**Kick-off: six-axis robot arm on a raised linear track**

Integrators who build handling and machining cells want one robot to serve a row of machines. They bolt it down, add their own tool and put it to work. We will build about 60 a year and sell in the middle of the market, so cost matters, but not ahead of reliability.

What they need:

- 165 kg carried at the tool flange, which follows ISO 9409-1-125-6-M10.
- At least 2.3 m from the arm's upright axis to the wrist centre, and work all round its foot.
- At least 6 m of working travel, at 1.5 m/s anywhere along it, reached within 1 s.
- The tool returns to a point within ±0.2 mm.
- A power cut at any speed and place must not drive the robot hard into the track's ends.
- The arm's mounting face at least 0.9 m above the floor, to reach over machine tables.
- Track and carriage stay within a strip 10 m by 1.1 m through the whole travel.
- No more than 3.5 t without the tool. The concrete floor may be 10 mm high or low.
- No rigid piece over 4.5 m, for transport. A forklift with 100 x 45 mm tines must be able to move the arm.
- Supply is 380 V, three-phase. The controller has its own cabinet, and its cables plug in at the track.
- Air from an 8 mm hose, 24 V at 1 A and six signals must reach the upper arm for the tool.
- Indoor workshop, with dust and chips.

We are a special-machine builder. Two limits to plan around: we can't machine a four-metre piece in one setting, and we can't finish hardened gear flanks in house.

---

**Eight and a half metres that must stay straight**

I start with the worst static case, the arm stretched out across the track. The payload alone gives 165 × 9.81 × 2.87 m = 4.6 kN m about the track's centre. With the arm's own links I estimate 10 kN m. The moving mass is about 1,760 kg, so each rail carries 8.6 kN at rest. With the rails 660 mm apart, the moment adds 15 kN to one and takes 15 kN from the other: 24 kN down on one side, over 6 kN up on the other. Plain rollers would lift off, so I choose size 35 profile rails with six flanged runner blocks, which hold both ways.

The frame is welded S235 tube. The beams are 120 x 120 x 5, on legs at most 990 mm apart. If the whole 24 kN stood at mid-span, the moment would be 24 × 0.99 / 4 = 5.9 kN m, or about 75 MPa in the tube. One frame of 8.56 m breaks the transport limit, so there are two modules, 4,160 and 4,400 mm long, bolted and dowelled together. Rails and rack need better faces than a weldment offers. I weld flat bars on, relieve the stress, then mill seats and shoulders 5 mm deep. Each module is milled in two settings, which suits our machine. The rail joints are staggered, so the carriage never crosses two at once.

Each leg stands on three M16 studs in a floor pad. From the drawn height the nuts allow 14 mm up and 23 mm down.

**Moving the carriage**

A ball screw is the first alternative. Over 7.5 m, a solid 63 mm screw whirls at about 300 rpm. At 40 mm lead, 1.5 m/s needs 2,250 rpm, so it is out. A helical module 3 rack doesn't care about length. A 28-tooth pinion moves 280 mm a turn, and behind a 7:1 planetary gearbox 1.5 m/s needs 2,250 rpm, where the motor allows 4,000. At its stall torque of 30 N m it gives 30 × 7 / 0.0446 m = 4.7 kN, or 4.2 kN after losses. Reaching 1.5 m/s in 1 s takes 1,760 × 1.5 = 2.6 kN, plus a little for the rotor. At peak torque the pinion loads its shaft with about 12.6 kN sideways and 4.2 kN along. The gearbox's taper roller bearings are rated for 15 kN radially; the two loads together are still to be confirmed. Slots in the drive plate and a push screw set the mesh.

Cables for seven motors run in a chain between the beams. With a bend radius of 150 mm and links 60 mm high its loop stands about 360 mm tall, so aluminium risers 143.5 mm high stand on the runner blocks and leave 378 mm between tray and carriage plate. A 20 mm spacer over the chain's moving end keeps the upper run clear of the plate. The risers also lift the arm's foot to 1,068 mm. Beyond the chain's fixed end, three acetal shoes carry the upper run. It hangs free over 2.13 m at most, and the chain bears 2.2 with 3.5 kg of cables a metre. Their weight is still to be added up.

The carriage plate is 2,250 x 820 x 25 mm, because it carries the drive, the chain's end and the lubricator as well as the arm. It weighs about 290 kg and overhangs the frame at both ends of travel. The strip allows that, but the fence must enclose both ends.

**An arm that helps to hold itself up**

The links are 312 mm out to the second axis, 1,075 mm of lower arm, then 1,280 mm along and 225 mm up to the wrist. With the lower arm 76° forward, the reach is 312 + 1,075 sin 76° + 1,300 = 2,655 mm.

The second axis has the hardest job. The payload asks 165 × 9.81 × 2.56 = 4.1 kN m, and with the links I estimate 8.8 kN m. A 30 N m motor through 203:1 gives 5.1 kN m continuously, after losses. Holding the rest by motor means one about 1.7 times as large, heating all day. Instead, a balancer with three nested springs pulls on the lower arm and adds 4.5 kN m at 76° forward. The worst point moves to about 40° forward, where the motor still holds an estimated 4.9 kN m. That is a thin margin for an estimate. The links' moment must be worked out in full; if the motor's share then passes 5.1 kN m, the axis needs a stronger balancer or motor.

The third axis sees 165 × 9.81 × 1.515 m = 2.5 kN m from the payload and about 1 kN m more from the wrist's own weight, and has 4.6. The fourth and fifth see 350 N m from a load at the flange, and have 1,030. The sixth has 600 N m. The first axis is upright and lifts no weight; its peak of 8.8 kN m is there for acceleration. All six use bought cycloidal reducers with their own main bearings, for low backlash and because each then serves as the joint's bearing too.

Three wrist motors at the wrist would put 19.5 kg out at 1.28 m. I set them in the elbow, with their flanges only 150 mm ahead of its axis, and drive the wrist through three nested shafts. The price is service: the forearm must come off the elbow before the wrist can come off. Our shop hobs and hardens the spur gears, and a gear shop hones their flanks.

At 60 a year, sand-casting patterns pay, and hollow links suit cores. The base is cast iron. Turret, lower arm and the wrist's housing and head are ductile iron, since they take blows or reversing loads. Elbow, forearm, motor cover and the wrist's gear case are aluminium A356 to spare the axes below. The forearm tube is 166 mm across with a 10 mm wall; the payload bends its root with 1.9 kN m, about 10 MPa.

Power and signal lines rise through the hollow first axis and cross the elbow through a second tube. The first axis twists its signal cables 185° over 530 mm, or 350° a metre, of the 375 they bear. No wire passes the wrist; air and tool signals end under the forearm.

**When it doesn't stop**

After a power cut only the motor's brake is left, at 4.7 kN. From 2 m/s, ½ × 1,760 × 2² = 3.5 kJ takes 750 mm; delay and rotor bring it to about 930. That asks for a slow zone of 1,050 mm at each end, and with 6 m between the zones the carriage would sweep 10.35 m, more than the strip has. So the top speed is 1.5 m/s: ½ × 1,760 × 1.5² = 2.0 kJ takes 420 mm, and delay and rotor bring it to about 540. A switch limits the carriage to 0.5 m/s over the last 660 mm at each end. The polyurethane buffers then meet 220 J at most.

A fixed stop on the first axis would cost some 15° of the full turn. I let a pin under the turret push a slider along a rod instead, which gives ±186° between stops. Aluminium tubes behind the slider crush and are renewed. Each takes an estimated 115 kN × 57 mm = 6.5 kJ. At 130° a second the loaded arm would bring 6.4, with hardly any margin, and longer tubes would put the trough's ends over the base's rear bolts. So the first axis turns at 110° a second at most: the arm then brings 6.4 × (110 / 130)² = 4.6 kJ, and a tube takes 1.4 times that. The second and third axes meet aluminium cups in the same way.

**Building it**

The modules are levelled and spliced, then rails, rack, trays and carriage go on. The rack's dowel holes are reamed in place. The arm grows upward link by link on a crane, with the wrist built aside. The second axis gets its motor along with the lower arm; the other motors, cables, grease and motor covers come last. Fork pockets on the turret, 128 x 68 mm inside and 112 mm wide past their screw heads, take the tines.

**Against the brief**

- Payload: to be tested. By estimate, rated torque holds it only while its centre lies within about 0.1 m of the flange, since the second axis has 5.1 − 4.9 = 0.2 kN m to spare and each 0.1 m takes 0.16. With a longer tool the load must be lighter, or not be held with the lower arm near 40° forward. The flange is met: six M10 on a 125 mm circle.
- Reach: met, 2,655 mm for 2,300. Full turn: met, ±185° in use.
- Travel: met, 7,350 mm between buffers and 7,190 in use, for 6,000.
- Speed: met by calculation, 1.5 m/s over the 7,350 − 2 × 660 = 6,030 mm between the slow zones. A carriage that works to the ends of this stretch slows down inside it, since it must stop there anyway. In the last 660 mm at each end the limit is 0.5 m/s. If the switch trips over 15 mm early, the long dogs that trip it must be shortened. Starting within 1 s is met, with 2.6 kN and a little of 4.2.
- Power cut: met by calculation, 540 mm of 660; the brake distance is to be tested.
- Return within ±0.2 mm: to be tested.
- Mounting height: met, 1,068 mm for 900.
- Strip: met, 9.60 m of 10 swept and 910 mm of 1,100 wide over the pads.
- Mass: the budget is 2,640 kg. The long plate may bring it to about 3 t, still inside 3.5 t; to be weighed.
- Floor, longest piece and forklift: the first two are met, with 14 mm up and 23 down for 10, and 4,400 mm of 4,500. The pockets clear the tines, but the arm's balance on them must be worked out.
- Supply: 380 V suits the connection. The motors are rated at 400 V, so top speeds are to be tested. About 5% is lost: the track can spare it, but axes two to five need 97% of their motors' speed and must be slowed by about 2.5%. The cabinet's cables plug into two sockets in the tray.
- Tool services: met, under the forearm, by an 8 mm air union and an 8-pole socket.
- Dust and chips: rail covers and sealed gear rooms are provided; to be tested. The covers screen only the rails' inner sides, so rails and rack still need a roof against falling chips.
- Cost: not costed.

The crush tubes and cups need a crush test, and the balancer springs, stressed to an estimated 790 MPa, need a life test.

design.py (build123d, millimetres) builds the pieces and their assembly, and ends with product, the parts list, where each made piece names the folder of its shop programs. Its other words: bodies: what moves as one, the first standing still; joins: how the copies of a body hold; joints: a tree, each at 0 in the pose drawn; stops: copies that meet at the end of a range; loops: pins that close a linkage; couples: gears, screws, belts and cables; followers: pushed along until they touch; springs: their two ends; order: each copy with the way it comes from, and how far; show: about six seconds of the product at work; stands: false if it is held, hung or bolted down; mounted: what a wall, door or bench holds; pushed: stays until it is moved on; yearly: how many are made in a year; spec: the ratings, loads, sizes and flows of such a product; drives: what moves each axis; tools: tool points with their payload; harnesses: wires and cables with their ends, holds and runs, cut to length. Part 1 of 6:

FILE: design.py
"""Six-axis arm of the 165 kg class on a raised, rack-driven seventh-axis track."""
import functools
import math
from collections import namedtuple

from build123d import *


# ---- Standard parts
PITCH = {3: 0.5, 4: 0.7, 5: 0.8, 6: 1, 8: 1.25, 10: 1.5, 12: 1.75, 16: 2, 20: 2.5}
CLEAR = {3: 3.4, 4: 4.5, 5: 5.5, 6: 6.6, 8: 9, 10: 11, 12: 13.5, 16: 17.5, 20: 22}
HEAD = {3: 5.5, 4: 7, 5: 8.5, 6: 10, 8: 13, 10: 16, 12: 18, 16: 24, 20: 30}
HEX_KEY = {3: 2.5, 4: 3, 5: 4, 6: 5, 8: 6, 10: 8, 12: 10, 16: 14, 20: 17}
NUT_HIGH = {10: 8.4, 12: 10.8, 16: 14.8, 20: 18}
Key = namedtuple("Key", "wide high long sunk")
LOCK_WASHERS, LUG = {5: (10, 5.3, 0.6), 6: (11, 6.4, 0.7)}, 1  # DIN 6798 A: outside, bore, thickness; a ring lug's thickness
SMALL_KEY, LOW_KEY = Key(5, 5, 12, 3), Key(6, 4, 16, 2.5)  # DIN 6885 A; the low form is for the hollow shafts
BEARINGS = {"6012": (60, 95, 18), "6808": (40, 52, 7), "6804": (20, 32, 7), "6202": (15, 35, 11), "6308": (40, 90, 23),
            "3202": (15, 35, 15.9), "6204": (20, 47, 14), "6810": (50, 65, 7)}
LEAD_IN, PRESS, LARGE_PRESS, BEARING_FIT, PLAY, BACKLASH, STOCK, DRAFT = 0.8, 0.03, 0.05, 0.02, 0.05, 0.12, 4, 2
LIP_PRESS, RUBBER_PRESS, WASHER_T, GREASE_THREAD = 1, 0.3, 2.5, 8
SHRINK = 0.02  # a hub with this fit, warmed to 150 C, slides on without force
PANEL_THREAD, FINE_PITCH, FITTING_BACK = 16, 1.5, 40

# ---- Track frame; x = 0 is the arm's first axis as it stands
Module = namedtuple("Module", "start long first pitch")
TRACK_START, TRACK_LONG, END_OVERHANG, SPLICE_OVERHANG = -1560, 8560, 265, 175
MODULE_A = Module(TRACK_START, 4160, END_OVERHANG, 930)
MODULE_B = Module(TRACK_START + MODULE_A.long, TRACK_LONG - MODULE_A.long, SPLICE_OVERHANG, 990)
STATIONS = 5  # leg stations of a finished module
# Each module's seats are two bars welded end to end, and are milled in two settings
Span = namedtuple("Span", "start long")
END_SEAT = 2160
SEATS = {**{m: Span(module.start, module.long - END_SEAT) for m, module in zip("AB", (MODULE_A, MODULE_B))},
         **{m: Span(module.start + module.long - END_SEAT, END_SEAT) for m, module in zip("CD", (MODULE_A, MODULE_B))}}
TUBE, TUBE_R, BEAM_WALL, POST_WALL, GAUGE = 120, 10, 5, 4, 330
BEAM_TOP = 805
BEAM_LOW = BEAM_TOP - TUBE
CROSS, CROSS_WALL, CROSS_Z, BRACE, BRACE_WALL, BRACE_Z = 80, 4, 600, 60, 3, 255
CROSS_LONG = 2 * GAUGE - TUBE
PAD, PAD_T, ANCHOR_PITCH = 250, 16, 200
FOOT_X, FOOT_Y, FOOT_T, FOOT_Z = 140, 236, 12, 54
STUD, STUD_LONG, STUDS = 16, 95, [(-25, -97), (25, -97), (0, 97)]
POST_LONG = BEAM_LOW - FOOT_Z - FOOT_T
GUSSET, GUSSET_T, GUSSET_PITCH = [(0, 0), (50, 0), (50, 15), (10, 130), (0, 130)], 6, 47
LAP, LAP_T = [(-58, -85), (58, -85), (58, 10), (28, 40), (-28, 40), (-58, 10)], 6
FLANGE_T, END_T, SPLICE_DOWEL = 20, 25, (62, -78)
FLANGE = [(-60, 60), (-60, -110, 8), (50, -110), (110, -50), (110, 30), (60, 30), (60, 60)]
FLANGE_BOLTS = [(85, 10), (85, -35), (20, -85), (-35, -85)]
END_PLATE = [(-60, 260, 8), (-60, -110, 8), (50, -110), (110, -50), (110, 36), (70, 76), (70, 260, 8)]
BUFFER_D, BUFFER_LONG, BUFFER_STUD, BUFFER_STROKE, BUFFER_Z = 64, 105, 45, 60, 955
SEAT_W, SEAT_H, DATUM = 45, 25, 5  # rails and rack are pushed against shoulders of this height before their screws are tightened
RAIL_Z = BEAM_TOP + SEAT_H
RAIL_W, RAIL_H, RAIL_LONG, SHORT_RAIL, RAIL_PITCH, RAIL_GRIP = 34, 29, 3360, 1840, 80, 17  # size 35 profile rail; the joints are staggered
BLOCK_W, BLOCK_H, BLOCK_LONG, BLOCK_BOLTS = 100, 48, 112, (62, 82)
RACK, RACK_PITCH, RACK_BACK, RACK_LINE, RACK_HOLE = 29, 125, -251, 26, 9
RACK_SEAT_W, RACK_SEAT_H, RACK_Z, RACK_GRIP, RACK_LONG, RACK_DOWEL_IN = 40, 15, 795, 18, 1000, 32
RACK_RUN = 8 * RACK_LONG  # the pinions never reach the track's last 560
COVERS, COVER_T, COVER_Y, COVER_TOP, COVER_FOOT, COVER_LIP, COVER_SCREW_Y, COVER_PITCH = 3, 1.5, 270, 1003, 30, 26, 290, 500
TRAY_Y, TRAY_LONG, TRAY_W, TRAY_H, TRAY_T = 60, 1712, 260, 45, 1.5
TRAY_Z = CROSS_Z + CROSS / 2
CHAIN_W, CHAIN_H, CHAIN_PITCH, CHAIN_FIXED, CHAIN_BEND, CHAIN_MOVING = 200, 60, 80, 2080, -1360, -850  # the loop runs under the carriage
CHAIN_SPACER = (30, 20)  # keeps the upper run and its camber clear of the carriage plate
# Beyond its fixed end the upper run slides onto three ramped shoes, so that it never hangs free for more than 2.13 m
GLIDE_STATIONS, GLIDE_GAP, SHOE_LONG, SHOE_W, SHOE_T, SHOE_RAMP, SHOE_GRIP = (4, 6, 7), 4, 260, 250, 25, (90, 20), 10
SHOE_SLEEVE_D, SHOE_COLLAR = 13, (17, 2)  # collared steel sleeves take the screws' preload off the acetal
STAND_W, STAND_T, STAND_Y, STAND_FOOT_BOLTS, STAND_TOP_BOLTS = 76, 3, 136, [(-22, 18), (22, 18)], [(-22, -24), (22, -24)]

# ---- Carriage and its drive
PLATE_X, PLATE_W, PLATE_T, PLATE_Z = (-1280, 970), 820, 25, 1020
PLATE_SEAT = 1.5  # risers and adapter pads stand in seats that are milled level
PLATE_TOP = PLATE_Z + PLATE_T
RISER_X, RISER_LONG, RISER_W = (-380, 0, 380), 150, 110
RISER_LIP, RISER_DOWELS = 6, 120  # the lip bears on the runner block's reference side; only the near risers are dowelled
STRIKER_D, STRIKER_LONG, STRIKER_GRIP = 70, 90, 77  # with the buffers squeezed through their stroke the pinion is still 50 from the rack's end
TRAVEL = (TRACK_START + BUFFER_LONG - RISER_X[0] + RISER_LONG / 2 + STRIKER_LONG, TRACK_START + TRACK_LONG - BUFFER_LONG - RISER_X[-1] - RISER_LONG / 2)
RISER_H = PLATE_Z + PLATE_SEAT - RAIL_Z - BLOCK_H
CHAIN_R = (PLATE_Z - CHAIN_SPACER[1] - TRAY_Z - TRAY_T - CHAIN_H) / 2
SHOE_Z = PLATE_Z - CHAIN_SPACER[1] - CHAIN_H - GLIDE_GAP - SHOE_T
ADAPTER, ADAPTER_T, ADAPTER_AT, ADAPTER_BOLT = 116, 24.5, 250, 22
Gear = namedtuple("Gear", "module teeth wide helix", defaults=[0])
TRACK_PINION, PINION_TRAVEL, TRACK_RATIO = Gear(3, 28, 31, 19.528), 280, 7
DRIVE_X, DRIVE_Y = -540, RACK_BACK + RACK_LINE + PINION_TRAVEL / math.tau
DRIVE_PLATE, DRIVE_SLOTS, GEARBOX_BOLTS, GEARBOX_D, GEARBOX_UP = (300, 190, 15), (266, 140), (200, 90), 120, 55
DRIVE_TOP = PLATE_TOP + DRIVE_PLATE[2]
PINION_LONG, GEARBOX_SHAFT, PINION_KEY = 60, 40, Key(12, 8, 50, 5)  # the teeth stand against the shaft's shoulder, the hub hangs below them
GEARBOX_DOWN = DRIVE_TOP - (RACK_Z - 1 + TRACK_PINION.wide)
PUSH_BLOCK = (80, 25, 20)
GUARD_W, GUARD_DEEP, GUARD_T, GUARD_X, GUARD_Y, GUARD_BOLTS = 100, 280, 2, 72, -165, [(-30, 20), (30, 20)]
HOOD_LONG, HOOD_HIGH, HOOD_T, HOOD_LIP, HOOD_BOLTS, HOOD_Z = 180, 115, 2, 35, 50, 158
SWITCH_X, SWITCH_Z, SWITCH_PLATE, SWITCH_BOX = 105, 828, (90, 245, 6), (70, 28, 36)
# The switch has two lanes. On the long dog the safety controller allows 0.5 m/s, and stops a faster carriage by the 30 Nm brake alone (4.7 kN):
# from 1.5 m/s, with 1760 kg, the rotor and 50 ms of delay, that takes 540.
# The short dog opens the stop chain 60 before the buffers, which so meet 220 J at most
SLOW_ZONE, DOG_BOLTS, SLOW_DOG_PITCH = 660, 80, 300
DOG, SLOW_DOG = (2 * BUFFER_STROKE, 16, 12), (SLOW_ZONE + BUFFER_STROKE, 16, 16)
OILER_X, OILER_Y, OILER_BOLTS, OILER_OUTLET = 905, -205, 96, (-16, 0, -46)
FELT_PINION, FELT_X, FELT_AXLE, FELT_BRACKET_W, FELT_BRACKET_T, FELT_DROP, FELT_BOLTS = Gear(3, 18, 30, TRACK_PINION.helix), -360, 16, 44, 3, 193, [(-12, 20), (12, 20)]
FELT_TRAVEL = PINION_TRAVEL * FELT_PINION.teeth / TRACK_PINION.teeth
FELT_Y = RACK_BACK + RACK_LINE + FELT_TRAVEL / math.tau
BRIDGE_W, BRIDGE_H, BRIDGE_TOP, BRIDGE_LONG, BRIDGE_BOLTS, BRIDGE_T = 20, 18, 44, 90, 72, 2
STAY_W, STAY_T, STAY_BOLTS, SHORT_STAY, LONG_STAY = 24, 4, [(20, 0), (36, 0)], 130, 220
CABLE_WINDOW = [(-700, -45, 25), (-385, -45, 25), (-385, 150, 25), (-700, 150, 25)]
EARTH_X, INLET_X, INLET_W, INLET_H, INLET_T, INLET_BOLTS, CLINCH_HOLE = 2240, 2630, 200, 190, 4, [(-85, 30), (85, 30)], 8.7
INLET_BOX, INLET_BOX_WALL, INLET_BOX_BOLTS = (190, 150, 120), 4, (170, 130)
GLANDS = {"Signal gland": (40, 22), "Power gland": (63, 48)}  # thread, and the bundle that it is closed on
SOCKET_FLANGE, SOCKET_BODY, SOCKET_OPENING = (45, 140), (43, 120), (36, 112)  # heavy-duty connector housing, size 24B

J2_OUT, J2_UP, LOWER_ARM, J4_UP, FOREARM, HAND = 312, 670, 1075, 225, 1280, 215
LEAN = 55
RANGES = {"J1": (-186, 186), "J2": (-61 + LEAN, 77 + LEAN), "J3": (-80 + LEAN, 181 + LEAN),  # from stop to stop; the controller keeps a degree inside
          "J4": (-360, 360), "J5": (-125, 125), "J6": (-360, 360)}

# Servos: flange, spigot, bolt circle, screw, flange thickness, body, cap, shaft
Servo = namedtuple("Servo", "square spigot pcd screw flange long cap_d cap_long shaft shaft_long key")
LARGE = Servo(174, 114.3, 200, 12, 16, 172, 164, 53, 35, 55, Key(10, 8, 40, 5))
SMALL = Servo(100, 95, 115, 6, 10, 130, 64, 42, 19, 45, Key(6, 6, 32, 3.5))

# Cycloidal reducers: z = 0 is the case's mounting face, the output looks to +z
Reducer = namedtuple("Reducer", "d flange pilot back out_d out_z bore pcd screw angles out_pcd out_screw out_angles ratio kg")
J1 = Reducer(470, 30, 390, 25, 348, 82, 130, 432, 12, range(10, 360, 20), 310, 16, tuple(k + a for k in (0, 120, 240) for a in (-25, -15, 15, 25)), 36, 80)
J2 = Reducer(325, 28, 280, 40, 250, 88, 56, 303, 12, range(10, 360, 20), 196, 16, range(15, 360, 30), 203, 57)
J3 = Reducer(340, 25, 280, 25, 250, 85, 96, 312, 12, range(20, 360, 20), 196, 16, range(15, 360, 30), 53, 55)
J4 = Reducer(228, 28, 175, 12, 150, 62, 75, 204, 8, (15, 45, 75, 105, 175, 185, 255, 285, 315, 345), 116, 10, range(18, 360, 36), 81, 13)
J5 = Reducer(224, 28, 175, 12, 150, 62, 40, 204, 8, range(15, 360, 30), 116, 10, range(18, 360, 36), 81, 14)
J6 = Reducer(160, 22, 123, 12, 105, 45, 30, 142, 6, range(15, 360, 30), 64, 8, range(36, 360, 36), 51, 6)
J1_WHEEL, J1_PINION = Gear(2.5, 102, 25), Gear(2.5, 26, 27)
J3_WHEEL, J3_PINION = Gear(2.5, 84, 25), Gear(2.5, 24, 27)
WRIST_WHEEL, WRIST_PINION, HEAD_GEAR = Gear(2, 48, 16), Gear(2, 24, 18), Gear(2, 47, 14)
Mitre = namedtuple("Mitre", "module teeth wide back hub")
LARGE_MITRE, SMALL_MITRE = Mitre(2.5, 30, 12, 58, 50), Mitre(2.5, 20, 12, 34, 28)
LONG_MITRE = LARGE_MITRE._replace(back=78, hub=58)

# Stops of J2 and J3: a dowelled block with two bumpers stands beside the reducer, and ramped lugs of the lower arm meet it
# The bumpers are aluminium cups, which crush at about 150 kN and are then renewed
# At J2's rear end the balancer leaves a short stroke, so that cup has a thicker wall and crushes at about 200 kN
STOP_R, STOP_BLOCK, STOP_BOLTS, STOP_DOWEL, STOP_ANGLES = 193, (40, 50), [(-2, -29), (-2, 29)], (20, 75, 40), {"J2": 110, "J3": -39.5}
BUMPER_D, BUMPER_WALL, REAR_BUMPER_WALL, BUMPER_LONG, BUMPER_UP = 40, 5, 6.5, 60, 30
BUMPER_R, BUMPER_ANGLE, BUMPER_TIP = 191, 24, 30  # a bumper lies on the tangent at this radius and angle from its block, and ends so far along it
LUG_R, LUG_TIP, LUG_ROOT, LUG_FLAT, LUG_LONG, LUG_FILLET = (173, 208), 9, 86, 62, 92, 12
# Stop of J1: a pin under the turret pushes a slider along its rod, so that the axis can pass half a turn each way
# The slider then meets an aluminium tube, which crushes at 115 kN through up to 57 (6.5 kJ; at 110 degrees a second the loaded arm brings 4.6). The rod ties the trough's ends together
J1_STOP_R, STOP_PIN_D, STOP_PIN_OUT, STOP_PIN_IN, STOP_BOSS_R = 300, 40, 26, 70, 52
STOP_ROD_D, STOP_ROD_X, STOP_ROD_Z, CRUSH_TUBE_D, CRUSH_TUBE_LONG = 40, -298, 274, 48, 85
SLIDER_LONG, SLIDER_W, SLIDER_H, SLIDER_FOOT, SLIDER_PLAY = 40, 70, 80, 34, 1.5
TROUGH_WALL, TROUGH_END, TROUGH_Z = 20, 25, (206, 297)
SLIDER_TRAVEL = math.ceil((STOP_PIN_D + SLIDER_LONG) / 2 - J1_STOP_R * math.sin(math.radians(RANGES["J1"][1])))
TROUGH_HALF = SLIDER_TRAVEL + SLIDER_LONG / 2 + CRUSH_TUBE_LONG

# ---- Base: z = 0 is its sole
BASE_FOOT, BASE_FOOT_T, BASE_SEAT, BASE_RIM = 620, 32, 245, 318
BASE_CONE = [(0, 3), (290, 3), (262, 190, 300), (257, BASE_RIM + STOCK), (0, BASE_RIM + STOCK)]
BASE_FLOOR = 203  # closes the grease bath under the first reducer
BASE_ROOM = [(0, -6), (272, -6), (250, 156, 30), (215, 190), (90, 190), (80, 183), (59, 183), (59, BASE_FLOOR), (190, BASE_FLOOR), (190, BASE_SEAT + STOCK), (240, BASE_SEAT + STOCK), (243, 330), (0, 330)]
REAR_BOX, REAR_WINDOW, REAR_PLATE, REAR_BOLTS = (372, 280, 215), (200, 120), (244, 164, 8), (224, 144)
BUTTRESS, BUTTRESS_Y, BUTTRESS_H = ((-85, 195), (-70, 125)), 306, 175
BATTERY_X, BATTERY_WINDOW, BATTERY_LID, BATTERY_BOLTS = 30, (110, 76), (150, 108, 2), (132, 90)
BOARD, BOARD_BOLTS, BOARD_UP, STANDOFF_D, CELL_Y = (90, 60, 1.6), (80, 50), 8, 4.2, -16
HOLDER_PINS, HOLDER_PEGS, HOLDER_PEG_D = 52, [(-23.25, 6), (23.25, -6)], 2.6  # holder for a cell of size AA, Keystone 2460
PANEL_LEAN, PANEL_Z, SOCKET_PITCH = 3, 105, 100

# ---- Turret: z = 0 is the face on the first reducer
DECK = [(-175, -255, 30), (305, -255, 25), (305, -110, 80), (J1_STOP_R + STOP_BOSS_R, -30, 50), (J1_STOP_R + STOP_BOSS_R, 30, 50), (305, 110, 80), (305, 255, 25), (90, 255, 60), (20, 400, 25), (-180, 400, 30), (-215, 200, 200), (-305, 50, 150), (-290, -110, 150)]
DECK_POCKET = [(-165, -212, 20), (285, -212, 20), (285, 212, 20), (85, 212, 60), (15, 356, 20), (-165, 356, 20), (-195, 195, 150), (-284, 45, 130), (-270, -102, 130)]
DECK_TOP, DECK_BOLT_Z, J1_MOTOR_Z, J1_WHEEL_Z = 88, 70, 153, 35
INNER_BOLT_Z, INNER_BOLTS, FLANK_BOLTS = 15, (255, 265), (225, -25)  # the inner two are reached through the J1 motor's opening
SHOULDER_Z = J2_UP - BASE_SEAT - J1.out_z
SHOULDER_R, SHOULDER_Y, J2_MOTOR_Y = 208, (-205, -88), -192
TRUNNION_X, BALANCER_Y, EAR_GAP, EAR_T, EAR_R = -235, 205, 150, 40, 58
NEAR_EAR = [(-275, 60), (-120, 60), (-112, 250, 150), (-55, 420, 25), (-165, 420, 25), (-185, 285, 100), (-262, 215, 120)]
EAR_ROOM = [(-250, 40), (-204, 40), (-200, 98), (-142, 108, 8), (-134, 255, 100), (-88, 398, 10), (-146, 398, 10), (-165, 275, 80), (-243, 200, 80)]
LEG_ROOM = [(152, -6), (268, -6), (268, 50), (400, 183), (160, 262)]
NEAR_WEB = [(-235, 120), (-150, 120), (-150, 385), (-235, 385), (-286, 325)]
FAR_EAR = [(-170, 60), (-20, 60), (-70, 200, 200), (-190, 372), (-280, 315), (-195, 190, 150)]
FORK, FORK_WALL, FORK_LONG, FORK_BACK, FORK_BOLTS, FORK_Z, FORK_WINDOW = (140, 80), 6, 120, 12, 60, 38, (90, 30)
FORKS = [(-73, -256), (215, -256), (-85, 401), (215, 256)]
OUTRIGGER = FORKS[2][1] - FORKS[3][1] - FORK_BACK  # brings the far pockets into line, so that each tine passes through two
J1_TUBE, J3_TUBE, J3_SEAL_D = (100, 90, 234), (70, 60, 222), 85

# ---- Lower arm: origin on the second axis, z toward the elbow; rows are z, rear x, front x, far y
ARM_ROWS = [(20, -150, 196, 112), (160, -78, 208, 132), (300, -28, 200, 162), (450, -42, 178, 204),
            (610, -82, 153, 250), (770, -113, 136, 278), (920, -124, 130, 282), (1075, -128, 128, 282)]
ARM_NEAR, ARM_PARTING, ARM_WALL, ARM_NOTCH = 5, 60, 12, 297
ARM_HUB = [(0, 3), (210, 3, 10), (213, ARM_PARTING), (210, 80, 20), (152, 128, 15), (0, 128)]
ELBOW_R, ELBOW_Y, ARM_FAR, HUB_FLOOR = 170, 235, 288, 40
ARM_RELIEF, ARM_RELIEF_Y = [(-200, 735), (6, 747, 30), (200, 838), (200, 900), (-200, 900)], 154  # room for the motor cover with the forearm thrown back
CORE_HOLES, CORE_HOLE_D = [(40, 722), (80, 295)], 46
ARM_PAD = [(85, 215, 8), (150, 165, 8), (155, 225, 8)]
ARM_BRIDGES = [(85, 196, 350), (10, 284, 720)]
CRANK, CRANK_PIN, EYE_W, EYE_R, EYE_SHANK = 160, 40, 40, 38, 70
EYE_BORE, EYE_BEARING_W, EYE_SEAL_W = 50, 30, 4  # needle bearing NK 40/30 between two seals, on the hardened and ground pin

# ---- Balancer: origin between the trunnions, z toward the lower arm
CAN_BACK, CAN_SEAT, CAN_NOSE, CAN_BORE, CAN_LID_T, CAN_PCD = -172, 180, 280, 242, 12, 256
CAN = [(0, CAN_BACK - STOCK), (135, CAN_BACK - STOCK), (139, 0), (135, 196, 15), (50, 250, 15), (48, CAN_NOSE + STOCK), (0, CAN_NOSE + STOCK)]
CAN_ROOM = [(0, CAN_BACK - 10), (CAN_BORE / 2, CAN_BACK - 10), (CAN_BORE / 2, CAN_SEAT, 2), (55, CAN_SEAT), (53, CAN_SEAT - 8), (46, CAN_SEAT - 8), (42, 222), (18, 222), (18, CAN_NOSE + 10), (0, CAN_NOSE + 10)]
ROD_D, ROD_LONG, ROD_THREAD, PISTON_D, PISTON_T, PISTON_HUB_D, PISTON_HUB = 40, 475, (12, 26), 234, 10, 108, 38
NUT_ROOM_D, NUT_SEAT, ROD_FLATS, ROD_PIN = 56, 13, (36, 22), (5, 20)
SPRINGS, SPRING_FREE = {"Outer spring": (234, 22, 4.5), "Middle spring": (184, 18, 6), "Inner spring": (142, 14, 8.5)}, 435  # outside, wire, working coils
SPRING_WIRE, SPRING_HANDS = "SiCr spring wire 54SiCr6, hardened and tempered to 1800 MPa", dict(zip(SPRINGS, ("right", "left", "right")))  # neighbours can't interlock
TRUNNION_D, JOURNAL_D, TRUNNION_FLANGE, TRUNNION_PCD = 50, 35, 92, 71

# ---- Elbow: origin on the third axis, x along the forearm
WALL_Y, BULKHEAD_X, BULKHEAD_T, GEAR_CASE_X, BELL_R, GEAR_ROOM_R, BELL_PILOT = 65, 150, 25, 225, 147, 103, 216
BULKHEAD = [(-194, -234, 20), (140, -234, 20), (152, 320, 30), (92, 374, 30), (-134, 374, 30), (-194, 318, 30)]
COVER_SECTION = [(-176, -232, 14), (132, -232, 14), (132, 322, 20), (86, 368, 20), (-130, 368, 20), (-176, 322, 20)]
COVER_SIDE = [(200, -260), (-15, -260), (-97, -175, 15), (-97, 55, 15), (-52, 100, 15), (-52, 400), (200, 400)]
COVER_STEP = [(-120, 420), (-120, 259), (14, 320, 30), (170, 324), (170, 420)]  # a step in place of the far bevel passes the lower arm with the forearm thrown back
COVER_DRAFT = 1.2
# The side wall rises into a cheek beside the J6 motor and is blended into the bulkhead; it is cored to a box, and three ribs in front prop the bell
SIDE_WALL = [(160, -230), (-48, -226, 15), (-97, -175, 15), (-97, 55), (-52, 100), (-52, 186, 10), (70, 252, 150), (128, 304, 60), (160, 345)]
WALL_FAR, WALL_TOP, CHEEK_WALL, WALL_BLEND, WALL_LEAN = 134, 198, (124, 148), 14, 14
CHIN_RIBS, CHIN_RIB_T, CHIN_SIDE = (10, 70, 126), 22, [(170, -200), (222, 20, 200), (222, 200), (170, 200)]
WALL_ROOM, WALL_ROOM_Y = [(-34, 95, 10), (70, 72, 60), (95, -45, 10), (146, -45, 14), (152, 172, 24), (-34, 166, 14)], (83, 100)
MOTOR_COVER_WALL, COVER_LUGS, LUG_T = 6, [(-184, -190), (-184, -60), (-184, 110), (-184, 290), (-25, 376)], 10
J3_MOTOR_ANGLE, J3_WHEEL_Y = 75, 95
WRIST_MOTOR_ANGLES = {"J4": 259, "J5": 149, "J6": 31}
WHEEL_X = {"J4": 230, "J5": 198, "J6": 178}
WHEEL_HUB, PINION_SEAT, SHIM_T = 28, 7, 1
BELL_PCD, BELL_ANGLES, BELL_DOWEL, BELL_FLANGE, BELL_NECK_R = 264, range(0, 360, 30), [315], 25, 118  # the bolts go in from the front, and end blind
SERVICE_PORTS = [(-70, 20), (-120, 20)]  # air and signals for the tool, under the forearm

# ---- Forearm: z = 0 is its face on the elbow; wrist: origin at the wrist centre
J4_X, J5_Y, J6_X = -242, -100, 148
FOREARM_LONG = FOREARM + J4_X - GEAR_CASE_X
FOREARM_R, FOREARM_WALL, FOREARM_PADS = 83, 10, (395, 505)
NOSE_WALL, NOSE_SEAL = FOREARM_LONG - 28, (95, 10)  # they close the fourth reducer's grease room
FOREARM_SKIN = [(0, -11.5), (BELL_R, -8), (BELL_R, BELL_FLANGE + 3), (BELL_NECK_R, BELL_FLANGE + 4), (BELL_NECK_R - 1, 66, 40), (FOREARM_R, 118, 70), (FOREARM_R, FOREARM_LONG - 52, 25),
                (118, FOREARM_LONG - 32, 8), (118, FOREARM_LONG + 3), (0, FOREARM_LONG + 6)]
FOREARM_ROOM = [(0, -15), (GEAR_ROOM_R - 1, -15), (GEAR_ROOM_R - 1, 30, 4), (43, 30), (43, 58), (96, 58, 6), (FOREARM_R - FOREARM_WALL, 112, 70),
                (FOREARM_R - FOREARM_WALL, NOSE_WALL - 22), (43, NOSE_WALL - 14), (43, NOSE_WALL), (FOREARM_R - FOREARM_WALL, NOSE_WALL),
                (FOREARM_R - FOREARM_WALL, FOREARM_LONG + 10), (0, FOREARM_LONG + 10)]
# Wrist shafts: outside, bore, front end, seat of the wheel, seat at the front
# The J6 shaft runs at 2210 rpm at most, and would whirl at 3700
Shaft = namedtuple("Shaft", "d bore front wheel nose")
SHAFTS = {"J4": Shaft(65, 49, J4_X + 25, 60, 60), "J5": Shaft(45, 30, -49, 38, 40), "J6": Shaft(27, 20, -16, 20, 15)}
FLOAT_FIT, END_FLOAT = 0.03, 2  # the fourth reducer alone locates the J4 shaft; its rear bearing slides in the forearm, which grows 0.3 more when warm
STUB_OUT, STUB_SPIGOT, STUB_KEY = 50, (22, 28), 9  # the J6 shaft is a tube with a stub shrunk into each end
NECK_R, BARREL_R, NECK_BEARING_X, BARREL_FACE, BARREL_END = 53, 62, -125, 48, 65
HEAD_SEAL = (68, 8)  # closes the cross gear room outside the head bearing, on the same spigot
NECK = [(0, -191), (86, -189), (86, -168, 6), (NECK_R, -144, 12), (NECK_R, -20), (40, 0), (0, 0)]
BARREL = [(0, J5_Y - 6.5), (113, J5_Y - 4), (113, J5_Y + 22, 5), (BARREL_R, J5_Y + 34, 10), (BARREL_R, 50, 6), (48, 56), (30, 57, 3), (30, BARREL_END + 3), (0, BARREL_END + 4)]
CHEEK_R, CHEEK_Y, CAP_D, CAP_T, CAP_PCD = 125, -190, 232, 10, 206
HEAD_WALL_X, HEAD_GEAR_ROOM, PAN_FLOOR_X, PAN_WALL = 128, 101, 111, 6
HEAD_WALL = [(-170, -86), (10, -82, 200), (166, -66, 58), (166, 66, 58), (10, 82, 200), (-170, 86)]
LAY_Y, LAY_BEARINGS_X, HEAD_GEAR_X, CASE_END = HEAD_GEAR.module * HEAD_GEAR.teeth, (40, 91), 112, 126
CROSS_SEAT_Y = LAY_Y - SMALL_MITRE.back - 16
CASE_HUB = [(0, BARREL_FACE - 3), (45, BARREL_FACE - 2), (45, CASE_END + 3), (0, CASE_END + 4)]
CASE_ARM = [(0, 10), (30, 10), (31, 68, 20), (46, 98, 6), (68, 104, 4), (68, HEAD_WALL_X + 3), (0, HEAD_WALL_X + 4.5)]
PAN_R = HEAD_GEAR_ROOM / 2 + PAN_WALL
CASE_PAN = [(0, 101), (PAN_R, PAN_FLOOR_X - PAN_WALL, PAN_WALL), (PAN_R, HEAD_WALL_X + 2.5), (0, HEAD_WALL_X + 4)]
PAN_ANGLES, PAN_FLANGE_X, CASE_PCD = (60, 120, 150, 210, 240, 300), 120, 118
TOOL_D, TOOL_PCD, TOOL_BORE = 160, 125, 80  # ISO 9409-1-125-6-M10

# ======== Features ========
X, Y, Z = Vector(1, 0, 0), Vector(0, 1, 0), Vector(0, 0, 1)
CUT = Mode.SUBTRACT
# Drilled holes: their mouths, the way out of them, and "clear", "tap", "tap through", "ream", "ream through" or "spot" (a spot face); the pitch of a fine thread
Holes = namedtuple("Holes", "at out d depth kind fine", defaults=["clear", 0])
# Milled round seats: floors, the way out, depth of metal; the cored hole or the boss left in the middle; the height of a fit's mouth
Seat = namedtuple("Seat", "at out d high hole boss mouth", defaults=[0, 0, 0])
# A milled flat: its plane, its outline there, and the depth of metal on it
Flat = namedtuple("Flat", "plane corners high")


def facing(at, out, x=None):
    return Plane(origin=at, z_dir=out, x_dir=x or (X if abs(out.X) < 0.9 else Y))


def polar(r, angle):
    return r * math.cos(math.radians(angle)), r * math.sin(math.radians(angle))


def on(plane, points=((0, 0),), z=0):
    return [plane.from_local_coords((u, v, z)) for u, v in points]


def circle_of(pcd, angles):
    return [polar(pcd / 2, a) for a in angles]


def grid_of(u, v):
    return [(-u / 2, -v / 2), (u / 2, -v / 2), (u / 2, v / 2), (-u / 2, v / 2)]


def pair_of(pitch, v=0):
    return [(-pitch / 2, v), (pitch / 2, v)]


def box_of(u0, u1, v0, v1, r=0):
    return [(u0, v0, r), (u1, v0, r), (u1, v1, r), (u0, v1, r)]


def centred(u, v, r=0):
    return box_of(-u / 2, u / 2, -v / 2, v / 2, r)


def centres(a, b):
    return a.module * (a.teeth + b.teeth) / 2


def outline(corners):
    """A sketch through corners (u, v) or (u, v, radius)."""
    points = [c[:2] for c in corners]
    clockwise = sum(a[0] * b[1] - a[1] * b[0] for a, b in zip(points, points[1:] + points[:1])) < 0
    with BuildSketch() as sketch:
        Polygon(*(points[::-1] if clockwise else points), align=None)
        for u, v, *r in corners:
            if r and r[0]:
                fillet(sketch.vertices().sort_by_distance((u, v, 0))[0], r[0])
    return sketch.face()


def grown(corners, by):
    with BuildSketch() as sketch:
        add(outline(corners))
        if by:
            offset(amount=by)
    return sketch.face()


def slab(corners, high, plane=Plane.XY, draft=0, edge=0, mode=Mode.ADD):
    """Extrudes an outline from a plane, with draft and a rounded far edge."""
    with BuildPart() as lump:
        extrude(plane * (outline(corners) if isinstance(corners, list) else corners), high, dir=plane.z_dir, taper=draft)
        if edge:
            fillet(lump.faces().sort_by(Axis(plane.origin, plane.z_dir))[-1].edges(), edge)
    add(lump.part, mode=mode)


def turned(profile, plane=Plane.XY, mode=Mode.ADD):
    """Revolves corners (r, z) or (r, z, radius) about a plane's normal."""
    revolve(plane * (Plane.XZ * outline(profile)), Axis(plane.origin, plane.z_dir), mode=mode)


def sleeve(d, bore, z0, z1, lead=0):
    """The profile of a ring or pin, with lead-in chamfers."""
    r, b = d / 2, bore / 2
    outer = [(r - lead, z0), (r, z0 + lead), (r, z1 - lead), (r - lead, z1)] if lead else [(r, z0), (r, z1)]
    return outer + ([(b + lead, z1), (b, z1 - lead), (b, z0 + lead), (b + lead, z0)] if lead and b else [(b, z1), (b, z0)])


def pierce(points, d, plane=Plane.XY, reach=600):
    with Locations(*[facing(p, plane.z_dir).location for p in on(plane, points)]):
        Cylinder(d / 2, reach, mode=CUT)


def drilled_depth(holes):
    return holes.depth + (3 * PITCH[holes.d] if holes.kind == "tap" else 0)


def hole_profile(holes):
    r, deep = holes.d / 2, drilled_depth(holes)
    core = r - PITCH[holes.d] / 2 if holes.kind == "tap" else r
    point = 0.6 * core if holes.kind in ("tap", "ream") else 0
    mouth = [(r + LEAD_IN + 1, 1), (r, -LEAD_IN)] if "ream" in holes.kind else [(r, 1)]
    return [(0, 1), *mouth, (r, -holes.depth), *([(core, -holes.depth), (core, -deep)] if core < r else []), (0, -deep - point)]


def seat_profile(seat):
    r, b, top = seat.d / 2, seat.boss / 2, seat.high
    if seat.mouth and b:
        return [(b, 0), (r, 0), (r, top + 1), (b - LEAD_IN, top + 1), (b - LEAD_IN, seat.mouth), (b, seat.mouth - LEAD_IN)]
    if seat.mouth:
        return [(0, 0), (r, 0), (r, seat.mouth - LEAD_IN), (r + LEAD_IN + 0.5, seat.mouth + 0.5), (0, seat.mouth + 0.5)]
    return sleeve(seat.d, seat.boss, 0, top + 1)


def machine(features):
    """Cuts a piece's flats, seats and holes."""
    cutters = []
    for f in features.values():
        with BuildPart() as cutter:
            if isinstance(f, Flat):
                slab(f.corners, f.high + 1)
            else:
                turned(hole_profile(f) if isinstance(f, Holes) else seat_profile(f))
        planes = [f.plane] if isinstance(f, Flat) else [facing(p, f.out) for p in f.at]
        cutters += [plane * cutter.solid() for plane in planes]
    if cutters:
        add(cutters, mode=CUT)


def blend(part, r):
    """Rounds the creases that the last feature made."""
    fillet(part.edges(Select.NEW), r)


def folded(path, t, long, plane=Plane.YZ):
    """Sheet folded square along the corners of its middle line, inside radius t, centred on the plane."""
    ways = [(Vector(b) - Vector(a)).normalized() for a, b in zip(path, path[1:])]
    sides = []
    for s in (1, -1):
        side = []
        for p, a, b in zip(path, [None, *ways], [*ways, None]):
            q = Vector(p) + sum((Z.cross(w) for w in (a, b) if w is not None), Vector()) * (s * t / 2)
            side.append((q.X, q.Y, 0 if a is None or b is None else t if a.cross(b).Z * s > 0 else 2 * t))
        sides += side[::s]
    slab(sides, long, plane.offset(-long / 2))


def teeth_sketch(gear):
    """Involute teeth of 20 degrees, one of them on +x."""
    slant = math.cos(math.radians(gear.helix))
    r, angle = gear.module * gear.teeth / slant / 2, math.atan(math.tan(math.radians(20)) / slant)
    base, root, tip = r * math.cos(angle), r - 1.25 * gear.module, r + gear.module
    involute = lambda a: math.tan(a) - a
    half = lambda q: math.degrees(math.pi / 2 / gear.teeth - BACKLASH / 2 / r + involute(angle) - involute(math.acos(min(base / q, 1))))
    low = max(base, root)
    arcs = [(a, (a + b) / 2, b) for a, b in ((low, r), (r, tip))] if gear.helix else [(low, r - 0.2 * gear.module, tip)]
    with BuildSketch() as sketch:
        with BuildLine():
            edges = []
            for k in range(gear.teeth):
                at = lambda q, side, k=k: Vector(polar(q, 360 * k / gear.teeth + side * half(q)))
                edges += [Edge.make_three_point_arc(*(at(q, side) for q in arc)) for arc in arcs for side in (-1, 1)]
                edges += [Edge.make_line(at(root, side), at(low, side)) for side in (-1, 1) if low > root]
                edges += [Edge.make_three_point_arc(at(tip, -1), at(tip, 0), at(tip, 1)), Edge.make_line(at(root, 1), at(root, -1, k + 1))]
            add(edges)
        make_face()
    return sketch.face()


def tight(shaft):
    """The bore of a hub that is pressed on this shaft."""
    return shaft - (PRESS if shaft < 30 else LARGE_PRESS)


def keyway_top(bore, key):
    return round(bore) / 2 + key.high - key.sunk + 0.3


def keyway(bore, key, z0, z1):
    slab(box_of(0, keyway_top(bore, key), -key.wide / 2, key.wide / 2), z1 - z0, Plane.XY.offset(z0), mode=CUT)


def key_plane(d, key, z):
    return facing((d / 2 - key.sunk, 0, z), X, Z)


def key_shape(key, plane=Plane.XY, mode=Mode.ADD):
    with BuildSketch() as slot:
        SlotOverall(key.long, key.wide)
    slab(slot.face(), key.high, plane, mode=mode)


def stop_plane(at, angle):
    return Plane(facing(at, Y).location * Rot(0, 0, angle))


# ======== Frames of the links, and the faces that drives are mounted on ========
STANDING = Rot(0, 0, 90)  # the product is laid out with its track along x, and stands with it along y
BASE = Pos(0, 0, PLATE_TOP - PLATE_SEAT + ADAPTER_T)
TURRET = BASE * Pos(0, 0, BASE_SEAT + J1.out_z)
ARM = BASE * Pos(J2_OUT, 0, J2_UP) * Rot(0, -LEAN, 0)
ELBOW = ARM * Pos(0, 0, LOWER_ARM) * Rot(0, LEAN, 0)
WRIST = ELBOW * Pos(FOREARM, 0, J4_UP)
DRIVE = Pos(DRIVE_X, DRIVE_Y, DRIVE_TOP)
TRUNNION_AT = (TURRET * Pos(TRUNNION_X, BALANCER_Y, SHOULDER_Z)).position
CRANK_AT = (ARM * Pos(-CRANK, BALANCER_Y, 0)).position
BALANCER = facing(TRUNNION_AT, (CRANK_AT - TRUNNION_AT).normalized(), Y).location
EYE_Z = (CRANK_AT - TRUNNION_AT).length
PISTON_Z = EYE_Z - EYE_SHANK - ROD_LONG
SPRING_FITTED = CAN_SEAT - PISTON_Z
RECESS = 5  # each link takes its reducer's output in a pilot recess

J1_FACE = facing((0, 0, BASE_SEAT), Z)
J2_FACE = facing((J2_OUT, RECESS - J2.out_z, SHOULDER_Z), Y)
J3_AIM = Vector(polar(1, J3_MOTOR_ANGLE)[0], 0, -polar(1, J3_MOTOR_ANGLE)[1])
J3_FACE = facing((0, ELBOW_Y - J3.out_z, 0), Y, J3_AIM)
J4_FACE, J5_FACE, J6_FACE = facing((J4_X, 0, 0), X), facing((0, J5_Y, 0), -Y), facing((J6_X, 0, 0), X)
HUB_FACE, DISC_FACE = facing((0, RECESS, 0), Y), facing((0, ELBOW_Y, LOWER_ARM), Y)
TRACK_MOTOR = facing((0, 0, GEARBOX_UP), -Z, -X)
J1_MOTOR = facing((0, -centres(J1_WHEEL, J1_PINION), J1_MOTOR_Z), -Z, -X)
J2_MOTOR = facing((J2_OUT, J2_MOTOR_Y, SHOULDER_Z), Y, -Z)
J3_MOTOR = facing(J3_AIM * centres(J3_WHEEL, J3_PINION) + Y * WALL_Y, Y, Z)
BULKHEAD_FACE = facing((BULKHEAD_X, 0, J4_UP), X)
WRIST_MOTORS = {j: facing(on(BULKHEAD_FACE, [polar(centres(WRIST_WHEEL, WRIST_PINION), a)])[0], X, -Z) for j, a in WRIST_MOTOR_ANGLES.items()}
EAR_FACES = [facing((TRUNNION_X, BALANCER_Y + s * (EAR_GAP + EAR_T), SHOULDER_Z), Y * s) for s in (-1, 1)]
FORK_FACES = [facing((x, y, FORK_Z), Y * math.copysign(1, y)) for x, y in FORKS]
PANEL_OUT, PANEL_UP = polar(1, PANEL_LEAN)
PANEL_IN = (PANEL_Z - 3) * PANEL_UP / PANEL_OUT
REAR_FACE = facing((PANEL_IN - REAR_BOX[0], 0, PANEL_Z), Vector(-PANEL_OUT, 0, PANEL_UP), -Y)
BATTERY_FACE = facing((BATTERY_X, BUTTRESS_Y - PANEL_IN, PANEL_Z), Vector(0, PANEL_OUT, PANEL_UP), -X)
DECK_BRIDGES = [facing((52, 122, DECK_TOP), Z, Vector(polar(1, 67))), facing((240, 222, DECK_TOP), Z, X)]
ARM_BRIDGE_FACES = [facing(p, Y, Z) for p in ARM_BRIDGES]
DECK_STAY, ELBOW_STAY = facing((-60, -37, DECK_TOP + 40), Z, -X), facing((-44, WALL_Y + 1, 0), -Y, -X)
LAY_FACE = facing((0, LAY_Y, 0), X)
LIFTING_EYE = facing((J2_OUT + 45, -140, SHOULDER_Z + SHOULDER_R + 6), Z)
STOP_FACES = {j: Plane(stop_plane(face.origin, STOP_ANGLES[j]).location * Pos(STOP_R, 0)) for j, face in (("J2", J2_FACE), ("J3", J3_FACE))}
BUMPER_FACES = [facing((Pos(-STOP_R, 0) * Rot(0, 0, s * BUMPER_ANGLE) * Pos(BUMPER_R, s * (BUMPER_TIP - BUMPER_LONG), BUMPER_UP)).position, Vector(polar(1, s * (90 + BUMPER_ANGLE))), Z) for s in (-1, 1)]
STOP_ROD = facing((STOP_ROD_X, 0, STOP_ROD_Z), -Y)
TROUGH_ENDS = [facing(STOP_ROD.origin + Y * s * (TROUGH_HALF + TROUGH_END), Y * s) for s in (-1, 1)]
DRAIN = facing((262, 0, BASE_FLOOR + 4), X)
COVER_OUT = Vector(polar(1, 270 - COVER_DRAFT))
CAN_OUT = Vector(polar(1, 242))
GUARD_FACES = [facing((DRIVE_X + s * GUARD_X, GUARD_Y, 0), -Z, Y * s) for s in (-1, 1)]
FELT_FACE = facing((FELT_X + 24, FELT_Y, 0), -Z, Y)

# Gear rooms: the plane of their two grease ports, outside radius, wall, angles of inlet and outlet
# Their machined faces are closed with flange sealant, and the screws that reach into them with thread sealant
GEAR_ROOMS = {"J1": (facing((0, -158, 104), Z), 92.5, 24, (270,)),
              "J2": (J2_FACE.offset(-65), SHOULDER_R, 26, (0, 225)),
              "J3": (facing(Y * 106, Y), ELBOW_R - 1.7, 55, (145, 205)),
              "bell": (BULKHEAD_FACE.offset(50), BELL_R, 45, (255, 135)),
              "J4": (Plane.XY.offset(NOSE_WALL + 8), 118, 47, (300, 140)),
              "J5": (facing(Y * -20, Y), BARREL_R, 19, (90, 270)),
              "cross": (facing(Y * LAY_Y, Y), CASE_HUB[1][0], 14, (90, 270)),
              "J6": (LAY_FACE.offset(118), CASE_ARM[4][0], 19, (-72, 24))}
GREASE_PORTS = {room: [facing(on(plane, [polar(r, a)])[0], on(plane, [polar(1, a)])[0] - plane.origin, plane.z_dir) for a in angles] for room, (plane, r, _, angles) in GEAR_ROOMS.items()}
GREASE_PORTS["J1"].append(facing((85, -20, DECK_TOP), Z))


def grease_holes(*rooms):
    holes = {}
    for room in rooms:
        wall = GEAR_ROOMS[room][2]
        for name, port in zip((f"{room} grease inlet", f"{room} grease outlet"), GREASE_PORTS[room]):
            if wall > 20:
                holes[name] = Holes([port.origin], port.z_dir, GREASE_THREAD, 12, "tap")
                holes[f"{name} way"] = Holes([port.origin], port.z_dir, 6, wall)
            else:
                holes[name] = Holes([port.origin], port.z_dir, GREASE_THREAD, wall, "tap through")
    return holes


def motor_holes(servo, *planes):
    return Holes([p for plane in planes for p in on(plane, circle_of(servo.pcd, range(45, 360, 90)))], -planes[0].z_dir, servo.screw, 2 * servo.screw - 2 * (servo is LARGE), "tap")


def motor_spigot(servo, *planes, hole=0):
    return Seat([on(plane, z=5)[0] for plane in planes], -planes[0].z_dir, servo.spigot, 5, hole, mouth=5)


def case_holes(reducer, plane, depth, kind="tap"):
    return Holes(on(plane, circle_of(reducer.pcd, reducer.angles)), plane.z_dir, reducer.screw, depth, kind)


def case_pilot(reducer, plane, deep, hole):
    return Seat(on(plane, z=-deep), plane.z_dir, reducer.pilot, deep, hole, mouth=deep)


def output_points(reducer, plane, z=0):
    return on(plane, circle_of(reducer.out_pcd, reducer.out_angles), z)


def output_features(name, reducer, plane, pad, hole, stock=STOCK):
    """The faced pad, pilot recess and dowel hole by which a link sits on a reducer's output."""
    back = -plane.z_dir
    return {f"{name} recess": Seat(on(plane), back, reducer.out_d, RECESS + stock, hole, mouth=RECESS),
            f"{name} face": Seat(on(plane, z=-RECESS), back, pad + 6, stock, reducer.out_d - 4),
            f"{name} dowel": Holes(on(plane, [(reducer.out_pcd / 2, 0)]), back, 10, 12, "ream")}


def stop_pad(by=0):
    return box_of(-36 - by, 26 + by, -60 - by, 60 + by, 6 + by)


def stop_features(joint):
    face, (d, _, sunk) = STOP_FACES[joint], STOP_DOWEL
    return {"stop pad": Flat(face, stop_pad(4), STOCK), "stop screws": Holes(on(face, STOP_BOLTS), Y, 16, 33, "tap"), "stop dowel": Holes(on(face), Y, d, sunk + 1, "ream")}


# ======== What is machined on each piece ========
CLAMP_HOLE = 7  # screws through these holes hold a casting on the machine's plate
CORNERS = grid_of(2 * ADAPTER_AT, 2 * ADAPTER_AT)
FOOT_BOLTS = [(x + s * math.copysign(ADAPTER_BOLT, x), y - s * math.copysign(ADAPTER_BOLT, y)) for x, y in CORNERS for s in (1, -1)]
BASE_DOWELS = CORNERS[::2]  # reamed through carriage plate and pad into the base
BASE_CUTS = {
    "clamp holes": Holes(on(Plane.XY, [(x, s * y) for x, y in ((295, 170), (-160, 295)) for s in (-1, 1)], 40), Z, CLAMP_HOLE, 42),
    "locating face": Flat(Plane.XY.offset(2), box_of(BASE_FOOT / 2 - 3, BASE_FOOT / 2 + 19, -55, 55, 10), BASE_FOOT_T + 2),
    "soles": Seat(on(Plane.XY, CORNERS), -Z, 112, STOCK),
    "rim": Seat([Z * BASE_RIM], Z, 520, STOCK, 480),
    "reducer seat": Seat(on(J1_FACE), Z, J1.d + 4, STOCK, 376),
    "reducer pilot": case_pilot(J1, J1_FACE, J1.back + 2, 376),
    "seal seat": Seat([Z * (BASE_FLOOR - 12)], Z, J1.bore, 12, 114, mouth=12),
    "drain": Holes(on(DRAIN), X, GREASE_THREAD, 12, "tap"),
    "drain way": Holes(on(DRAIN), X, 6, 74),
    "trough": Flat(facing(STOP_ROD.origin - Z * (SLIDER_FOOT + SLIDER_PLAY), Z), centred(SLIDER_W + 2 * SLIDER_PLAY, 2 * TROUGH_HALF, 10), TROUGH_Z[1] - STOP_ROD_Z + SLIDER_FOOT + SLIDER_PLAY),
    **{f"trough end {k}": Flat(facing(end.origin - Z * 16, Z, end.z_dir), box_of(0, 24, -28, 28, 10), TROUGH_Z[1] - STOP_ROD_Z + 16) for k, end in enumerate(TROUGH_ENDS, 1)},
    **{f"slider screw {k}": Holes(on(end), end.z_dir, CLEAR[16], TROUGH_END + 1) for k, end in enumerate(TROUGH_ENDS, 1)},
    "bolt seats": Seat(on(Plane.XY, [p for p in FOOT_BOLTS if p[0] > -ADAPTER_AT], BASE_FOOT_T), Z, 36, STOCK),
    "rear bolt seats": Holes(on(Plane.XY, [p for p in FOOT_BOLTS if p[0] < -ADAPTER_AT], BASE_FOOT_T + STOCK), Z, 34, STOCK, "spot"),
    "foot bolts": Holes(on(Plane.XY, FOOT_BOLTS, BASE_FOOT_T), Z, CLEAR[20], BASE_FOOT_T + 1),
    "dowels": Holes(on(Plane.XY, BASE_DOWELS), -Z, 16, 22, "ream"),
    "reducer screws": case_holes(J1, J1_FACE, 23),
    "rear screws": Holes(on(REAR_FACE, grid_of(*REAR_BOLTS)), REAR_FACE.z_dir, 6, 14, "tap"),
    "battery screws": Holes(on(BATTERY_FACE, grid_of(*BATTERY_BOLTS)), BATTERY_FACE.z_dir, 6, 12, "tap")}

DECK_BOLTS = circle_of(J1.out_pcd, [a for a in J1.out_angles if a not in INNER_BOLTS])
TURRET_CUTS = {
    "clamp holes": Holes(on(Plane.XY, [(-245, -70), (-110, 310), (260, 150), (260, -40)], 90), Z, CLAMP_HOLE, 96),
    "ear clamp holes": Holes([Vector(-225, 60, 125), Vector(-110, 395, 125)], Y, CLAMP_HOLE, 85),
    **{f"leg clamp holes {k}": Holes([Vector(x, y, z) for x, z in ((165, 130), (205, 104))], Y * s, CLAMP_HOLE, 40) for k, y, s in zip((2, 1), SHOULDER_Y, (-1, 1))},
    **output_features("J1", J1, Plane.XY, 376, 274),
    "J1 stop screw seat": Seat([Vector(J1_STOP_R, 0, DECK_TOP - 2)], Z, 28, 4),

    "J1 bolt seats": Seat(on(Plane.XY, circle_of(J1.out_pcd, [a for a in J1.out_angles if a not in INNER_BOLTS + FLANK_BOLTS]), DECK_BOLT_Z), Z, 28, DECK_TOP - DECK_BOLT_Z + 6),
    "J1 flank bolt seats": Holes(on(Plane.XY, circle_of(J1.out_pcd, FLANK_BOLTS), J1_MOTOR_Z), Z, 30, J1_MOTOR_Z - DECK_BOLT_Z, "spot"),
    "J1 bolts": Holes(on(Plane.XY, DECK_BOLTS, DECK_BOLT_Z), Z, CLEAR[16], DECK_BOLT_Z + 1),
    "J1 inner bolt seats": Holes(on(Plane.XY, circle_of(J1.out_pcd, INNER_BOLTS), J1_WHEEL_Z), Z, 28, J1_WHEEL_Z - INNER_BOLT_Z, "spot"),
    "J1 inner bolts": Holes(on(Plane.XY, circle_of(J1.out_pcd, INNER_BOLTS), INNER_BOLT_Z), Z, CLEAR[16], INNER_BOLT_Z + 1),
    "J1 stop seat": Seat([Vector(J1_STOP_R, 0, STOP_PIN_IN)], -Z, STOP_PIN_D, STOP_PIN_IN + 2, mouth=STOP_PIN_IN + 2),
    "J1 stop screw": Holes([Vector(J1_STOP_R, 0, DECK_TOP - 2)], Z, CLEAR[12], DECK_TOP - STOP_PIN_IN),
    **stop_features("J2"),
    "ear threads": Holes([Vector(-132, -25, 403), Vector(-205, -25, 245)], -Y, 10, 12, "tap"),
    "tube bore": Seat([Z * (DECK_TOP + 1)], -Z, J1_TUBE[0], 23, 88, mouth=23),
    "J1 motor face": Flat(facing(J1_MOTOR.origin, Z), centred(184, 184, 12), STOCK),
    "J1 motor spigot": motor_spigot(LARGE, J1_MOTOR, hole=106),
    "J1 motor screws": motor_holes(LARGE, J1_MOTOR),
    "eye boss": Seat(on(LIFTING_EYE), Z, 72, STOCK),
    "eye thread": Holes(on(LIFTING_EYE), Z, 20, 30, "tap"),
    "J2 seat": Seat(on(J2_FACE), Y, J2.d + 20, STOCK, 266),
    "J2 pilot": case_pilot(J2, J2_FACE, J2.back + 2, 266),
    "J2 screws": case_holes(J2, J2_FACE, 25),
    "J2 motor face": Seat(on(J2_MOTOR), -Y, 240, STOCK, 94),
    "J2 motor spigot": motor_spigot(LARGE, J2_MOTOR, hole=94),
    "J2 motor screws": motor_holes(LARGE, J2_MOTOR),
    **{f"ear face {k}": Seat(on(p), p.z_dir, TRUNNION_FLANGE + 4, STOCK, 41) for k, p in enumerate(EAR_FACES, 1)},
    **{f"ear bore {k}": Seat(on(p, z=-EAR_T - 1), p.z_dir, TRUNNION_D, EAR_T + 1, 41, mouth=EAR_T + 1) for k, p in enumerate(EAR_FACES, 1)},
    **{f"ear screws {k}": Holes(on(p, circle_of(TRUNNION_PCD, range(45, 360, 90))), p.z_dir, 8, 16, "tap") for k, p in enumerate(EAR_FACES, 1)},
    **{f"fork pad {k}": Flat(p, centred(124, 76, 12), STOCK) for k, p in enumerate(FORK_FACES, 1)},
    **{f"fork screws {k}": Holes(on(p, pair_of(FORK_BOLTS)), p.z_dir, 16, 30 if p is FORK_FACES[-1] else 26, "tap") for k, p in enumerate(FORK_FACES, 1)},
    "bridge screws": Holes([p for face in DECK_BRIDGES for p in on(face, pair_of(BRIDGE_BOLTS))] + on(DECK_STAY, STAY_BOLTS), Z, 6, 14, "tap"),
    **grease_holes("J1", "J2")}

CRANK_FACE = facing((-CRANK, BALANCER_Y - EYE_W / 2 - 0.5, 0), Y)
LOWER_ARM_CUTS = {
    "clamp holes": Holes([Vector(s * x, y, z) for x, y, z in ((130, 2, -130), (108, ELBOW_Y - 3, LOWER_ARM + 108)) for s in (-1, 1)], -Y, 8, 104),
    **output_features("J2", J2, HUB_FACE, 284, 0),
    "J2 bolt seats": Seat(output_points(J2, HUB_FACE, HUB_FLOOR - RECESS), Y, 27, STOCK),
    "J2 bolts": Holes(output_points(J2, HUB_FACE, HUB_FLOOR - RECESS), Y, CLEAR[16], HUB_FLOOR),
    **output_features("J3", J3, DISC_FACE, 284, 50),
    "disc face": Seat(on(DISC_FACE, z=ARM_FAR - ELBOW_Y), Y, 256, STOCK, 50),
    "J3 bolt seats": Seat(output_points(J3, DISC_FACE, 35), Y, 27, ARM_FAR - ELBOW_Y - 35),
    "J3 bolts": Holes(output_points(J3, DISC_FACE, 35), Y, CLEAR[16], 36),
    "tube bore": Seat(on(DISC_FACE, z=-1), Y, J3_TUBE[0], ARM_FAR - ELBOW_Y + 1, 50, mouth=ARM_FAR - ELBOW_Y + 1),
    "crank face": Seat(on(CRANK_FACE), Y, 84, STOCK),
    "crank bore": Seat(on(CRANK_FACE, z=-50), Y, CRANK_PIN, 50, mouth=50),
    "crank screw": Holes(on(CRANK_FACE, z=-50), Y, 12, 24, "tap"),
    "core holes": Seat([Vector(x, ARM_NEAR + ARM_WALL + 1, z) for x, z in CORE_HOLES], -Y, CORE_HOLE_D, ARM_WALL + 1, 30),
    "earth screw": Holes(on(DISC_FACE, [(45, 45)], ARM_FAR - ELBOW_Y), Y, 5, 10, "tap"),
    "bridge screws": Holes([p for face in ARM_BRIDGE_FACES for p in on(face, pair_of(BRIDGE_BOLTS))], Y, 6, 12, "tap")}

BULKHEAD_PAD = [(-191, -231, 18), (42, -231, 10), (42, 212, 0), (111, 212, 10), (111, 352, 10), (90, 371, 28), (-133, 371, 28), (-191, 317, 28)]
BELL_BOLTS = circle_of(BELL_PCD, BELL_ANGLES)
